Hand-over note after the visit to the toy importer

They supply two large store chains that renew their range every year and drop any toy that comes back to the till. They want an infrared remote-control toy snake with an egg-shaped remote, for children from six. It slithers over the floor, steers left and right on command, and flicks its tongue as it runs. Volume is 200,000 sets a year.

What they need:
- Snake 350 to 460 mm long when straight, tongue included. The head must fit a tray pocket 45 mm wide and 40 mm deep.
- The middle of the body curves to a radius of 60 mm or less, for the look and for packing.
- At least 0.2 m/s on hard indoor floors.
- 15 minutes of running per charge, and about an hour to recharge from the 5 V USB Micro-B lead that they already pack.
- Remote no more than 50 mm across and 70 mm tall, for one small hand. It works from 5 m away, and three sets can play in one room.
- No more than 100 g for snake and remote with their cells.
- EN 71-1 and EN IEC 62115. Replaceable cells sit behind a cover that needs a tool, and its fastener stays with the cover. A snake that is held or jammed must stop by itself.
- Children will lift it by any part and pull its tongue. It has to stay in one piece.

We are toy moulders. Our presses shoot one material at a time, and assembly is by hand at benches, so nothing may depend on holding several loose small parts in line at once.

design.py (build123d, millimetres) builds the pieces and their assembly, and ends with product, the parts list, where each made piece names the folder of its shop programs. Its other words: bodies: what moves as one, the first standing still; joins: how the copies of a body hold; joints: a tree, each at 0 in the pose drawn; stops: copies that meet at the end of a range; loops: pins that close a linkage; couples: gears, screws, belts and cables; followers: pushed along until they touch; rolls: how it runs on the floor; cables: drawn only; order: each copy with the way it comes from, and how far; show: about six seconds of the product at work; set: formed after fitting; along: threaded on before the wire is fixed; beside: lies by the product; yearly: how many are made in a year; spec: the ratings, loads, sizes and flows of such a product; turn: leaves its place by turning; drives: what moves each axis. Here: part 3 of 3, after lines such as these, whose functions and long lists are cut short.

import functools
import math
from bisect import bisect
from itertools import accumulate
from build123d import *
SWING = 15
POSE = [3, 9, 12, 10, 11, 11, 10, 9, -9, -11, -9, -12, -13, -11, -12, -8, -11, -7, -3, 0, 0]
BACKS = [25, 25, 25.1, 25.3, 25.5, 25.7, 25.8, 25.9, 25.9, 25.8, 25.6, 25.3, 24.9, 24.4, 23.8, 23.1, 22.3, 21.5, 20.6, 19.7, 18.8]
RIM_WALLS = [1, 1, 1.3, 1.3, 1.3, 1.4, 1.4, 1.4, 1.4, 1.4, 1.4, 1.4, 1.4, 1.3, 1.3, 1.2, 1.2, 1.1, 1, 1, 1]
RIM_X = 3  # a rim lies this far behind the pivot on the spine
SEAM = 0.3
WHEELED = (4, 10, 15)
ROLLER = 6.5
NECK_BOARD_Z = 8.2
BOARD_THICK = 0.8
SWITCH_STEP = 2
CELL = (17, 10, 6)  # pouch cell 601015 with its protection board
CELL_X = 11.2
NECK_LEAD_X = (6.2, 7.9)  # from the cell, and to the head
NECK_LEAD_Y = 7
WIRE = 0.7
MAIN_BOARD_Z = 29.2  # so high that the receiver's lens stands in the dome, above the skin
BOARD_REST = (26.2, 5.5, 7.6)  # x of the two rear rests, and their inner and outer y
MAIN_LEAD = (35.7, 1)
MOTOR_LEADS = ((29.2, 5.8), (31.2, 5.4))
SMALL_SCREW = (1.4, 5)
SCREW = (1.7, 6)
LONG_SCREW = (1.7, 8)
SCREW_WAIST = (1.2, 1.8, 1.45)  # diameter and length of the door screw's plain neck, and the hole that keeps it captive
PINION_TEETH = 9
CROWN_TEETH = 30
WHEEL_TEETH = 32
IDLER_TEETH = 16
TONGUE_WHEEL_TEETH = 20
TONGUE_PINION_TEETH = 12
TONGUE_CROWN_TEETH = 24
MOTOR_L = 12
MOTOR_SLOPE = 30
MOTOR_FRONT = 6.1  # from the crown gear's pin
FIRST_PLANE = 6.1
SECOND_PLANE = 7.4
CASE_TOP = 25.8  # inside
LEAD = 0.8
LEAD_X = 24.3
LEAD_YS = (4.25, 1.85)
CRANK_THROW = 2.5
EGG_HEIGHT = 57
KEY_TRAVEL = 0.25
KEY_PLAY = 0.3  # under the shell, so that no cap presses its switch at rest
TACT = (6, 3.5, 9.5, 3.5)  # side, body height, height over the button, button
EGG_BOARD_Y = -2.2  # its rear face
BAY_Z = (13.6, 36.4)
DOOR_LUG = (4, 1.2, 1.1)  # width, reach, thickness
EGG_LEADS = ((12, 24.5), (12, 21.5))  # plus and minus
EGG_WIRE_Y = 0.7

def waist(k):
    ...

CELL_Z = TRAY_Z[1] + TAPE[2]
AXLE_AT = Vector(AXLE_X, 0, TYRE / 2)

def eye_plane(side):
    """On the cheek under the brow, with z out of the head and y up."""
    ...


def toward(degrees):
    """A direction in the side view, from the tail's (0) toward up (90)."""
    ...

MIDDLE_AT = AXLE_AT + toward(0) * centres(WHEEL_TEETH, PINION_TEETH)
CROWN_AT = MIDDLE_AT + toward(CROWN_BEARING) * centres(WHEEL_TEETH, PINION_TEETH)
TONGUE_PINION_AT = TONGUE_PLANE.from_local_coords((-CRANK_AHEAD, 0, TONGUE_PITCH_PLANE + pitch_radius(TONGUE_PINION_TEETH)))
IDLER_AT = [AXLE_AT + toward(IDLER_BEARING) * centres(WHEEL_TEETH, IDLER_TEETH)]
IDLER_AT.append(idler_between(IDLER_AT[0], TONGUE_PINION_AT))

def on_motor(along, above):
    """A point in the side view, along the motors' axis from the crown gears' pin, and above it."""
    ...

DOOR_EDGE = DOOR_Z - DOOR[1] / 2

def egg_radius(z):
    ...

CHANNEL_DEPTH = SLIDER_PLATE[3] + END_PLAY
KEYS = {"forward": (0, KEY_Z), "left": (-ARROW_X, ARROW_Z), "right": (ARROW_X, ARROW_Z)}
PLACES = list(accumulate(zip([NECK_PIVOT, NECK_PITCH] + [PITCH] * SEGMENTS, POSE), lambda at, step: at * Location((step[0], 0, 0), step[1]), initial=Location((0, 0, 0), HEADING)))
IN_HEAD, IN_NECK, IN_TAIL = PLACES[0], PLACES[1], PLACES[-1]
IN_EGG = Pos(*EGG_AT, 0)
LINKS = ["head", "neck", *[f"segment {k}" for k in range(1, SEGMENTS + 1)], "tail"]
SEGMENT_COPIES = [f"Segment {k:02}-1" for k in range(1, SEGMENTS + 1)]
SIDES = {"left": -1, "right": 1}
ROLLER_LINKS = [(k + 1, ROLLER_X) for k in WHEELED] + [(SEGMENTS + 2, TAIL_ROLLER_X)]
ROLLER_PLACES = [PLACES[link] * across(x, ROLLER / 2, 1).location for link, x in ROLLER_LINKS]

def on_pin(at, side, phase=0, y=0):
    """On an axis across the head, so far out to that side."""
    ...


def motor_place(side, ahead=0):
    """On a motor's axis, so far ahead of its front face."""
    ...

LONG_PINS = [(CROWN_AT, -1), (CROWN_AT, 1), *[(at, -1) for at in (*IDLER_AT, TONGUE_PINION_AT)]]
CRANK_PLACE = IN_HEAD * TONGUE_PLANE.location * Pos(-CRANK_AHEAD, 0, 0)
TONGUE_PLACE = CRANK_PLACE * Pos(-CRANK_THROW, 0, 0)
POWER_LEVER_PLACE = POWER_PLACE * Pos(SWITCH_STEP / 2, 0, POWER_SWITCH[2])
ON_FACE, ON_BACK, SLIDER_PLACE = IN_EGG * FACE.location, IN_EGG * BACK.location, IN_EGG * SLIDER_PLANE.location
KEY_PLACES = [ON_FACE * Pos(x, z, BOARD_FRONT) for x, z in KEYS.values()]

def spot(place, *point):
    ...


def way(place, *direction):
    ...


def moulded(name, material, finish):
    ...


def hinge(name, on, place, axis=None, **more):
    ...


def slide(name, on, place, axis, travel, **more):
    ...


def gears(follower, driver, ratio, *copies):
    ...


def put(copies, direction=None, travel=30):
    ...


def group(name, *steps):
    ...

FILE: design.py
def hooked(copy, k):
    """Link k comes in tail up, hooks its upper stud into the rim ahead, and is tilted down about that rim until its lower stud snaps in."""
    place, wall = PLACES[k + 1], RIM_WALLS[k]
    turn = {"at": spot(place, RIM_X, 0, BACKS[k] - wall), "axis": way(place, 0, -1, 0), "angle": round(math.degrees(math.atan(SEAM / wall)))}
    return {"put": [copy], "turn": turn, "path": [way(place, SEAM, 0, 0.6 - wall), way(place, 15, 0, 0)]}


def numbered(name, *numbers):
    return [f"{name}-{n}" for n in numbers]


def wire(d, colour, *runs):
    """Each run is a body, its place, and points in it; a point may carry the wire's direction there."""
    return {"d": d, "finish": f"{colour} plastic", "through": [[body, spot(place, *p[:3]), *([way(place, *p[3:])] if p[3:] else [])] for body, place, points in runs for p in points]}


def slither(step):
    """The snake at a step of its run: it rolls on, and a wave passes down the hinges."""
    travel, heading, moves = STRIDE * step, 0, {}
    for k, (link, pose) in enumerate(zip(LINKS[1:], POSE), 1):
        wave = min(k / 4, 1) * (WAVE_MEAN * max(0, 1 - step / 5) + WAVE * math.cos(2 * math.pi * (k - WAVE_CREST - 2 * step) / WAVE_LINKS))
        bend = max(1 - SWING, min(SWING - 1, wave - heading))
        heading, moves[link] = heading + bend, round(bend - pose, 1)
    return {"roll": travel, **moves, **{f"free wheels {n}": round(-math.degrees(2 * travel / ROLLER)) for n in range(1, len(ROLLER_LINKS) + 1)}}


# The slither: degrees that the links swing, their mean angle to the head at the start, links to a wave, the link at its crest, and mm a step
WAVE, WAVE_MEAN, WAVE_LINKS, WAVE_CREST, STRIDE = 33, 22, 16, 7, 16
GREEN, PALE, WHITE, RED, SHELL = "#3cb428 plastic", "#9fd884 plastic", "#f2f2ec plastic", "#d8202a plastic", "#f0d8d6 plastic"
POM = "acetal (POM)"
MOTOR = "coreless motor 6 x 12, shaft 0.8, 3.7 V, 20000 rpm"
POWER = "slide switch SPDT, 8.5 x 3.7, 2 mm travel, lever 2, 0.5 A"
CHANNEL = "slide switch SP3T, right angle, 10.6 x 4.4, 2 mm travel, lever 2, 0.1 A"
KEY_SWITCH = "tactile switch 6 x 6 x 9.5, through-hole, 1.6 N"
UP, DOWN, ACROSS = [0, 0, 1], [0, 0, -1], way(IN_HEAD, 0, 1, 0)
LEFT, EGG_REAR, EGG_FACE = way(IN_HEAD, 0, -1, 0), way(IN_EGG, 0, 1, 0), way(IN_EGG, 0, -1, 0)
DRIVE_SIDES = [(name, side, n) for n, (name, side) in enumerate(SIDES.items(), 1)]
HINGE_COPIES = [("Skull-1", "Neck top-1"), *zip(["Neck top-1", *SEGMENT_COPIES], [*SEGMENT_COPIES, "Tail top-1"])]
ROLLER_COPIES = [SEGMENT_COPIES[k - 1] for k in WHEELED] + ["Tail bottom-1"]
KEY_COPIES = [f"{name.title()} key-1" for name in KEYS]
MOTOR_REAR = on_motor(MOTOR_FRONT + MOTOR_L - 0.4, 0)

product = {
    "name": "Infrared toy snake with egg remote",
    "yearly": 200000,
    "pieces": {
        **moulded("Skull", "ABS", GREEN), **moulded("Jaw", "ABS", PALE), **moulded("Eye", "ABS", "#c9d2cc plastic"), **moulded("Dome", "PC", "#141018 plastic"),
        **moulded("Neck top", "ABS", GREEN), **moulded("Neck bottom", "ABS", PALE), **moulded("Cell tray", "ABS", WHITE), **moulded("Tail top", "ABS", GREEN), **moulded("Tail bottom", "ABS", PALE),
        **{name: piece for copy in SEGMENT_COPIES for name, piece in moulded(copy[:-2], "ABS", GREEN).items()},
        **moulded("Gearbox left", "ABS", WHITE), **moulded("Gearbox right", "ABS", WHITE),
        **moulded("Motor pinion", POM, WHITE), **moulded("Crown gear", POM, WHITE), **moulded("Middle gear", POM, WHITE), **moulded("Axle gear", POM, WHITE),
        **moulded("Idler", POM, WHITE), **moulded("Tongue pinion", POM, WHITE), **moulded("Tongue gear", POM, WHITE), **moulded("Crank", POM, WHITE),
        **moulded("Yoke", POM, WHITE), **moulded("Tongue", "TPU", RED), **moulded("Hub", "ABS", "black plastic"), **moulded("Tyre", "TPE", "black rubber"), **moulded("Free wheel", POM, WHITE),
        **moulded("Egg front", "ABS", SHELL), **moulded("Egg back", "ABS", SHELL), **moulded("Cell door", "ABS", SHELL), **moulded("Channel slider", "ABS", RED),
        **moulded("Forward key", "ABS", RED), **moulded("Left key", "ABS", RED), **moulded("Right key", "ABS", RED),
        "Drive axle": {"folder": "drive_axle", "material": "cold-heading steel C10C", "finish": "nickel"},
        "Free axle": {"folder": "free_axle", "material": "cold-heading steel C10C", "finish": "nickel"},
        "Long pin": {"folder": "long_pin", "material": "cold-heading steel C10C", "finish": "nickel"},
        "Short pin": {"folder": "short_pin", "material": "cold-heading steel C10C", "finish": "nickel"},
        "Contact": {"folder": "contact", "material": "steel DC01", "finish": "nickel", "set": True},
        "Cell spring": {"folder": "cell_spring", "material": "spring steel", "finish": "nickel"},
        "Main board": {"folder": "main_board", "material": "FR4", "finish": "#1f6b38 plastic"},
        "Power board": {"folder": "power_board", "material": "FR4", "finish": "#1f6b38 plastic"},
        "Remote board": {"folder": "remote_board", "material": "FR4", "finish": "#1f6b38 plastic"},
        "Motor": {"bought": MOTOR, "material": "steel", "finish": "nickel", "grams": 1.33},
        "Motor shaft": {"bought": MOTOR, "material": "steel", "finish": "steel", "grams": 0.07},
        **{name: {"bought": f"TAPPING {d}x{length}"} for name, (d, length) in
           (("Head screw", SCREW), ("Egg screw", LONG_SCREW), ("Gearbox screw", SMALL_SCREW), ("Neck screw", SMALL_SCREW))},
        "Door screw": {"bought": f"captive tapping screw for battery covers, pan head, {SCREW[0]} x {SCREW[1]}", "material": "steel", "finish": "zinc steel", "grams": 0.15,
                       "threads": [{"male": True, "d": SCREW[0], "pitch": -0.765, "from": [0, 0, -SCREW_WAIST[1]], "to": [0, 0, -SCREW[1]]}]},
        "Receiver": {"bought": "infrared receiver IRM-H638T, 38 kHz", "material": "epoxy", "finish": "black plastic", "grams": 0.1},
        "Lithium cell": {"bought": "rechargeable lithium pouch cell 601015 with protection board, 3.7 V, 0.06 Ah, high-rate 10C (0.6 A), charge 2C (0.12 A)", "material": "foil", "finish": "aluminium", "grams": 1.8},
        "Cell tape": {"bought": "double-sided foam tape 0.5", "material": "foam", "finish": "white plastic", "grams": 0.01},
        "Power switch": {"bought": POWER, "material": "steel", "finish": "nickel", "grams": 0.25},
        "Power lever": {"bought": POWER, "material": POM, "finish": "black plastic", "grams": 0.02},
        "Charging port": {"bought": "USB 2.0 Micro-B receptacle, upright, Molex 105133-0001, 10000 matings", "material": "stainless steel 304", "finish": "nickel", "grams": 0.25},
        "Key switch": {"bought": KEY_SWITCH, "material": "PA6", "finish": "black plastic", "grams": 0.25},
        "Key switch button": {"bought": KEY_SWITCH, "material": "PA6", "finish": "black plastic", "grams": 0.07},
        "Channel switch": {"bought": CHANNEL, "material": "steel", "finish": "nickel", "grams": 0.45},
        "Channel lever": {"bought": CHANNEL, "material": POM, "finish": "black plastic", "grams": 0.02},
        "Emitter": {"bought": "infrared LED 5 mm, 940 nm, 100 mA", "material": "epoxy", "finish": "clear", "grams": 0.3},
        "Lamp": {"bought": "red LED 3 mm, 20 mA", "material": "epoxy", "finish": "#6a1418 plastic", "grams": 0.12},
        "Button cell": {"bought": "alkaline button cell LR44, 1.5 V", "material": "steel", "finish": "nickel", "grams": 2},
    },
    "bodies": {
        "head": ["Jaw-1", "Skull-1"],
        "neck": ["Neck bottom-1", "Neck top-1", "Power board-1", "Power switch-1", "Charging port-1", "Cell tray-1", "Lithium cell-1", "Cell tape-1", *numbered("Neck screw", 1, 2)],
        **{link: [copy] for link, copy in zip(LINKS[2:], SEGMENT_COPIES)},
        "tail": ["Tail bottom-1", "Tail top-1"],
        **{f"free wheels {n}": [f"Free axle-{n}", *numbered("Free wheel", 2 * n - 1, 2 * n)] for n in range(1, len(ROLLER_LINKS) + 1)},
        **{f"{name} {body}": [f"{piece}-{n}" for piece in pieces] for name, _, n in DRIVE_SIDES for body, pieces in
           (("wheel", ("Drive axle", "Axle gear", "Hub", "Tyre")), ("middle gear", ("Middle gear",)), ("crown gear", ("Crown gear",)), ("rotor", ("Motor shaft", "Motor pinion")))},
        "rear idler": ["Idler-1"],
        "front idler": ["Idler-2"],
        "tongue pinion": ["Tongue pinion-1"],
        "crank": ["Crank-1", "Tongue gear-1"],
        "tongue": ["Yoke-1", "Tongue-1"],
        "power switch": ["Power lever-1"],
        "remote": ["Egg front-1", "Egg back-1", "Remote board-1", "Channel switch-1", "Emitter-1", "Lamp-1", "Cell spring-1", "Egg screw-1", "Cell door-1", "Door screw-1",
                   *numbered("Key switch", 1, 2, 3), *numbered("Contact", 1, 2), *numbered("Button cell", 1, 2, 3)],
        **{f"{name} key": [copy] for name, copy in zip(KEYS, KEY_COPIES)},
        **{f"{name} button": [f"Key switch button-{n}"] for n, name in enumerate(KEYS, 1)},
        "channel": ["Channel lever-1", "Channel slider-1"],
    },
    "joins": [
        *[[copy, "Skull-1", "glue"] for copy in ("Eye-1", "Eye-2", "Dome-1")],
        ["Receiver-1", "Main board-1", "solder"],
        *[[f"Motor-{n}", f"Gearbox {name}-1", "press"] for name, _, n in DRIVE_SIDES],
        *[[f"{a}-{n}", f"{b}-{n}", "press"] for n in (1, 2) for a, b in (("Motor pinion", "Motor shaft"), ("Axle gear", "Drive axle"), ("Hub", "Drive axle"), ("Tyre", "Hub"))],
        *[[f"Long pin-{n}", "Gearbox left-1" if side < 0 else "Gearbox right-1", "press"] for n, (_, side) in enumerate(LONG_PINS, 1)],
        *[[f"Short pin-{n}", f"Gearbox {name}-1", "press"] for name, _, n in DRIVE_SIDES],
        ["Tongue gear-1", "Crank-1", "press"],
        ["Tongue-1", "Yoke-1", "press"],
        *[[part, "Power board-1", "solder"] for part in ("Power switch-1", "Charging port-1")],
        *[["Cell tape-1", part, "glue"] for part in ("Lithium cell-1", "Cell tray-1")],
        *[[rear, front, "snap"] for front, rear in HINGE_COPIES[2:]],
        ["Tail bottom-1", SEGMENT_COPIES[-1], "snap"],
        ["Tail top-1", "Tail bottom-1", "glue"],
        *[[f"Free wheel-{n}", f"Free axle-{(n + 1) // 2}", "press"] for n in range(1, 2 * len(ROLLER_LINKS) + 1)],
        *[[part, "Remote board-1", "solder"] for part in ("Channel switch-1", "Emitter-1", "Lamp-1", *numbered("Key switch", 1, 2, 3))],
        ["Cell spring-1", "Contact-1", "solder"],
        ["Egg back-1", "Egg front-1", "press"],  # the two upper pegs
    ],
    "joints": [
        *[hinge(link, ahead, place * Pos(0, 0, waist(k)), range=[-SWING - pose, SWING - pose]) for k, (ahead, link, place, pose) in enumerate(zip(LINKS, LINKS[1:], PLACES[1:], POSE))],
        *[hinge(f"free wheels {n}", LINKS[link], place) for n, ((link, _), place) in enumerate(zip(ROLLER_LINKS, ROLLER_PLACES), 1)],
        *[hinge(f"{name} {body}", "head", on_pin(at, side, y=FIRST_PLANE), ACROSS) for name, side in SIDES.items() for body, at in (("wheel", AXLE_AT), ("middle gear", MIDDLE_AT), ("crown gear", CROWN_AT))],
        *[hinge(f"{name} rotor", "head", motor_place(side)) for name, side in SIDES.items()],
        *[hinge(body, "head", on_pin(at, -1, y=SECOND_PLANE), ACROSS) for body, at in zip(("rear idler", "front idler", "tongue pinion"), (*IDLER_AT, TONGUE_PINION_AT))],
        hinge("crank", "head", CRANK_PLACE),
        slide("tongue", "head", TONGUE_PLACE, (1, 0, 0), [0, 2 * CRANK_THROW]),
        slide("power switch", "neck", POWER_LEVER_PLACE, (-1, 0, 0), [0, SWITCH_STEP], holds_by=["Power lever-1", "Power switch-1"]),  # 0 is on
        slide("remote", "head", IN_EGG, UP, [0, EGG_HEIGHT], loose=True),  # no joint ties it to the snake: it is picked up and carried freely
        *[slide(f"{name} key", "remote", place * Pos(0, 0, TACT[2]), (0, 0, -1), [-KEY_PLAY, KEY_TRAVEL]) for name, place in zip(KEYS, KEY_PLACES)],
        *[slide(f"{name} button", "remote", place * Pos(0, 0, TACT[1]), (0, 0, -1), [0, KEY_TRAVEL]) for name, place in zip(KEYS, KEY_PLACES)],
        slide("channel", "remote", SLIDER_PLACE * Pos(0, 0, -CHANNEL_DEPTH), (1, 0, 0), [-SWITCH_STEP, SWITCH_STEP], holds_by=["Channel lever-1", "Channel switch-1"]),
    ],
    "stops": [
        *[{"joint": link, "at": end - pose, "between": list(copies)} for link, pose, copies in zip(LINKS[1:], POSE, HINGE_COPIES) for end in (-SWING, SWING)],
        *[{"joint": "power switch", "at": end, "between": ["Power lever-1", "Power switch-1"]} for end in (0, SWITCH_STEP)],
        *[{"joint": "channel", "at": end, "between": ["Channel lever-1", "Channel switch-1"]} for end in (-SWITCH_STEP, SWITCH_STEP)],
        *[{"joint": f"{name} key", "at": -KEY_PLAY, "between": [copy, "Egg front-1"]} for name, copy in zip(KEYS, KEY_COPIES)],
        *[{"joint": f"{name} key", "at": KEY_TRAVEL, "between": [copy, f"Key switch button-{n}"]} for n, (name, copy) in enumerate(zip(KEYS, KEY_COPIES), 1)],
        *[{"joint": f"{name} button", "at": KEY_TRAVEL, "between": [f"Key switch button-{n}", f"Key switch-{n}"]} for n, name in enumerate(KEYS, 1)],
    ],
    # The dome inside each switch lifts its button against the cap
    "followers": [{"joint": f"{name} button", "between": [f"Key switch button-{n}", copy], "toward": -1} for n, (name, copy) in enumerate(zip(KEYS, KEY_COPIES), 1)],
    "couples": [
        *[couple for name, side, n in DRIVE_SIDES for couple in (
            gears(f"{name} middle gear", f"{name} wheel", -WHEEL_TEETH / PINION_TEETH, f"Middle gear-{n}", f"Axle gear-{n}"),
            gears(f"{name} crown gear", f"{name} middle gear", -WHEEL_TEETH / PINION_TEETH, f"Crown gear-{n}", f"Middle gear-{n}"),
            gears(f"{name} rotor", f"{name} crown gear", side * CROWN_TEETH / PINION_TEETH, f"Motor pinion-{n}", f"Crown gear-{n}"))],
        gears("rear idler", "left wheel", -WHEEL_TEETH / IDLER_TEETH, "Idler-1", "Axle gear-1"),
        gears("front idler", "rear idler", -1, "Idler-2", "Idler-1"),
        gears("tongue pinion", "front idler", -IDLER_TEETH / TONGUE_WHEEL_TEETH, "Tongue pinion-1", "Idler-2"),
        gears("crank", "tongue pinion", -TONGUE_PINION_TEETH / TONGUE_CROWN_TEETH, "Tongue gear-1", "Tongue pinion-1"),
    ],
    "loops": [{"type": "slot", "between": ["tongue", "crank"], "at": spot(TONGUE_PLACE, 0, 0, 0), "axis": way(TONGUE_PLACE, 0, 0, 1), "along": ACROSS}],
    # A motor (10.6 ohm, 0.55 mN m stalled on 3.7 V) drives through 42:1 at 73%. With both on, behind the shunt and the cell's own resistance,
    #   each takes 0.085 A at its rated load and turns its wheel at 307 rpm, and 0.225 A stalled, which is 0.010 N m at the wheel.
    "drives": [{"joint": f"{name} wheel", "by": [f"Motor-{n}", f"Motor shaft-{n}"], "rated": 0.0035, "peak": 0.01, "speed": 1840} for name, _, n in DRIVE_SIDES],

    "rolls": {"along": way(IN_HEAD, -1, 0, 0), "wheels": [[f"{name} wheel", f"Tyre-{n}"] for name, _, n in DRIVE_SIDES]},
    "beside": ["Egg front-1", "Egg back-1"],
    # Snake, 3.7 V from the lithium cell, 0.17 A at rated load and 0.45 A with both motors stalled: cell leads to the power board, through its 0.5 A resettable fuse
    #   to the switch, which gives the cell to the head (on) or to the charger (off); two leads through the axis of the neck hinge to the main board.
    #   The charger, an MCP73832, takes 5 V from any Micro-B lead, gives 0.1 A up to 4.2 V, and lights its lamp when the cell is full.
    #   Both motors run, and the larger share of the pulses swaps sides to slither or steer. Each hangs by its own two leads on a low-side AO3400A
    #   with a flyback diode; the right one is wired the other way round. The receiver sits on the main board.
    #   Both return through one 2.2 ohm shunt. The controller reads it, and stops them after 0.5 s over 0.23 A (one jammed wheel draws 0.27 A), or 30 s without a command.
    #   The forward key starts and stops the motors, and the switch cuts them. There are no brakes or encoders.
    # Remote, 4.5 V from three LR44, 80 mA in pulses: a lead from each contact to its board, which carries keys, channel switch, emitter and lamp.
    # Every lead is long enough to be soldered with its two ends lying side by side, and is then folded in as a loop.
    # A dab of glue beside each solder joint relieves its lead. The dabs, and the plain USB lead in the carton, are not drawn
    "cables": [
        *[wire(LEAD, colour, ("head", IN_HEAD, [(MOTOR_REAR.X, side * y, MOTOR_REAR.Z, *toward(180 - MOTOR_SLOPE)), (LEAD_X, side * y, CASE_TOP + 0.5, *UP), (BOARD_REST[0], side * y, 28.1, 1, 0, 0),
                                                (34, side * (y + 0.5), 27.4), (40, side * (y + 1.3), 24.8, *DOWN), (37, side * (y + 2.2), 23.4, -1, 0, 0),
                                                (x + 2.5, side * (y + 2.2), 26.2), (x, side * hole, MAIN_BOARD_Z, *UP)]))
          for side in (-1, 1) for y, (x, hole), colour in zip(LEAD_YS, MOTOR_LEADS, ("red", "blue")[::-side])],
        *[wire(WIRE, colour,
               ("head", IN_HEAD, [(MAIN_LEAD[0], side * MAIN_LEAD[1], MAIN_BOARD_Z, *DOWN), (39, side, 26.6, 1, 0, 0), (46, side, 23.5), (51, side, 20.2)]),
               ("neck", IN_NECK, [(0, side, 19.3), (4.5, side * 3.6, 19.2), (NECK_LEAD_X[1], side * NECK_LEAD_Y, 15.5, *DOWN), (NECK_LEAD_X[1], side * NECK_LEAD_Y, NECK_BOARD_Z + BOARD_THICK, *DOWN)]))
          for side, colour in ((-1, "red"), (1, "black"))],
        *[wire(WIRE, colour, ("neck", IN_NECK, [(CELL_X - CELL[0] / 2, side * 0.8, CELL_Z + CELL[2] / 2, -1, 0, 0), (-0.5, side * 2, 12.5, *DOWN), (-0.5, side * 4.6, 7.5, 0, side, 0), (0, side * 7.3, 11, *UP),
                                                (3, side * 7.2, 14, 1, 0, 0), (NECK_LEAD_X[0], side * NECK_LEAD_Y, NECK_BOARD_Z + BOARD_THICK, *DOWN)]))
          for side, colour in ((-1, "red"), (1, "black"))],
        *[wire(WIRE, colour, ("remote", IN_EGG, [(x, EGG_BOARD_Y, z, 0, 1, 0), (x - 0.5, 7, z), (10.5, 11, (z + tab) / 2), (10, 5, tab, 0, -1, 0), (7, EGG_WIRE_Y, tab, -1, 0, 0), (0, EGG_WIRE_Y, tab, -1, 0, 0)]))
          for (x, z), tab, colour in zip(EGG_LEADS, (BAY_Z[1] - 1.4, BAY_Z[0] + 1.4), ("red", "black"))],
    ],
    "order": [
        *[step for name, side, n in DRIVE_SIDES for step in (
            group(f"{name} motor", put([f"Motor-{n}", f"Motor shaft-{n}"]), put(f"Motor pinion-{n}", way(motor_place(side), 0, 0, 1), 6)),
            group(f"{name} wheel", put(f"Hub-{n}"), put(f"Tyre-{n}", way(IN_HEAD, 0, side, 0), 8), put(f"Drive axle-{n}", way(IN_HEAD, 0, -side, 0), 8)))],
        group("crank", put("Crank-1"), put("Tongue gear-1", way(CRANK_PLACE, 0, 0, 1), 6)),
        # The motor's pinion keeps the crown gear on its pin, and that the middle gear, so the right half can be turned over
        group("right half", put("Gearbox right-1"), put(["Long pin-2", "Short pin-2"], ACROSS, 15), put("Axle gear-2", LEFT, 20), put("@right wheel", ACROSS, 15),
              *[put(copy, LEFT) for copy in ("Middle gear-2", "Crown gear-2", "@right motor")]),
        group("gearbox", put("Gearbox left-1"), put([*numbered("Long pin", 1, 3, 4, 5), "Short pin-1"], LEFT, 15), put("Axle gear-1", ACROSS), put("@left wheel", LEFT, 15),
              *[put(copy, ACROSS) for copy in ("Idler-1", "Idler-2", "Tongue pinion-1", "Middle gear-1", "Crown gear-1", "@left motor", "@crank", "@right half")],
              put(numbered("Gearbox screw", 1, 2), LEFT, 20)),
        group("main board", put("Main board-1"), put("Receiver-1", UP, 6)),
        group("skull", put("Skull-1"), put("Dome-1", DOWN), *[put(f"Eye-{n}", way(IN_HEAD * eye_plane(side).location, 0, 0, 1), 6) for _, side, n in DRIVE_SIDES]),
        group("power board", put("Power board-1"), put(["Power switch-1", "Power lever-1"], DOWN, 6), put("Charging port-1", DOWN, 6)),
        group("cell", put("Cell tray-1"), put("Cell tape-1", UP, 10), put("Lithium cell-1", UP, 10)),
        group("neck", put("Neck bottom-1"), put("@power board", UP, 15), put("@cell", UP, 15), put(SEGMENT_COPIES[0], UP, 20), put("Neck top-1", UP, 20), put(numbered("Neck screw", 1, 2), DOWN, 15)),
        group("tail", put("Tail bottom-1"), put("Tail top-1", UP, 15)),
        *[group(f"free wheels {n}", put(f"Free axle-{n}"), put(f"Free wheel-{2 * n - 1}", way(place, 0, 0, -1), 5), put(f"Free wheel-{2 * n}", way(place, 0, 0, 1), 5)) for n, place in enumerate(ROLLER_PLACES, 1)],
        group("tongue", put("Yoke-1"), put("Tongue-1", way(TONGUE_PLACE, 0, 0, 1), 6)),
        put("Jaw-1"),
        put("@tongue", way(TONGUE_PLACE, 0, 0, 1), 15),  # drawn forward against the pillars; the crank is turned to its front dead centre to meet it
        {"put": ["@gearbox"], "path": [way(TONGUE_PLACE, 0, 0, 2), [0, 0, 30]]},
        put("@main board", UP, 10),
        put("@neck", UP),
        put("@skull", UP),
        put(numbered("Head screw", 1, 2, 3, 4), DOWN, 25),
        *[hooked(copy, k) for k, copy in enumerate([*SEGMENT_COPIES[1:], "@tail"], 2)],
        *[put(f"@free wheels {n}", DOWN, 10) for n in range(1, len(ROLLER_LINKS) + 1)],  # the ears are then staked, and leave the axle free to turn
        group("channel switch", put(["Channel switch-1", "Channel lever-1"]), put("Channel slider-1", way(SLIDER_PLACE, 0, 0, 1), 6)),
        group("remote board", put("Remote board-1"), *[put([f"Key switch-{n}", f"Key switch button-{n}"], EGG_FACE, 6) for n in (1, 2, 3)], put("Lamp-1", EGG_FACE, 6), put("Emitter-1", EGG_REAR, 6), put("@channel switch", EGG_REAR, 6)),
        group("spring contact", put("Contact-1"), put("Cell spring-1", UP, 6)),
        group("egg back", put("Egg back-1"), put("@spring contact", EGG_REAR, 25), put("Contact-2", EGG_REAR, 25)),
        group("remote", put("Egg front-1"), put(KEY_COPIES, EGG_REAR, 25), put("@remote board", EGG_REAR, 20), put("@egg back", EGG_REAR, 15),
              *[put(copy, EGG_REAR, 25) for copy in ("Egg screw-1", *numbered("Button cell", 3, 2, 1))],
              {"put": ["Cell door-1"], "turn": {"at": spot(IN_EGG, 0, egg_radius(DOOR_EDGE) - 0.5, DOOR_EDGE), "axis": way(IN_EGG, -1, 0, 0), "angle": 12}, "path": [[0, 0, DOOR_LUG[1]], way(IN_EGG, 0, 25, 0)]},
              put("Door screw-1", EGG_REAR, 25)),
        put("@remote", UP),
    ],
    "show": [
        {"move": {"remote": EGG_HEIGHT}, "seconds": 0.6},
        {"move": {"forward key": KEY_TRAVEL}, "seconds": 0.2},
        *[{"move": {"forward key": 0, **slither(step)}, "seconds": 0.35, "steady": True} for step in range(1, 17)],
    ],
    "spec": {"grams": 80, "volts": 3.7, "run_hours": 0.25},
}
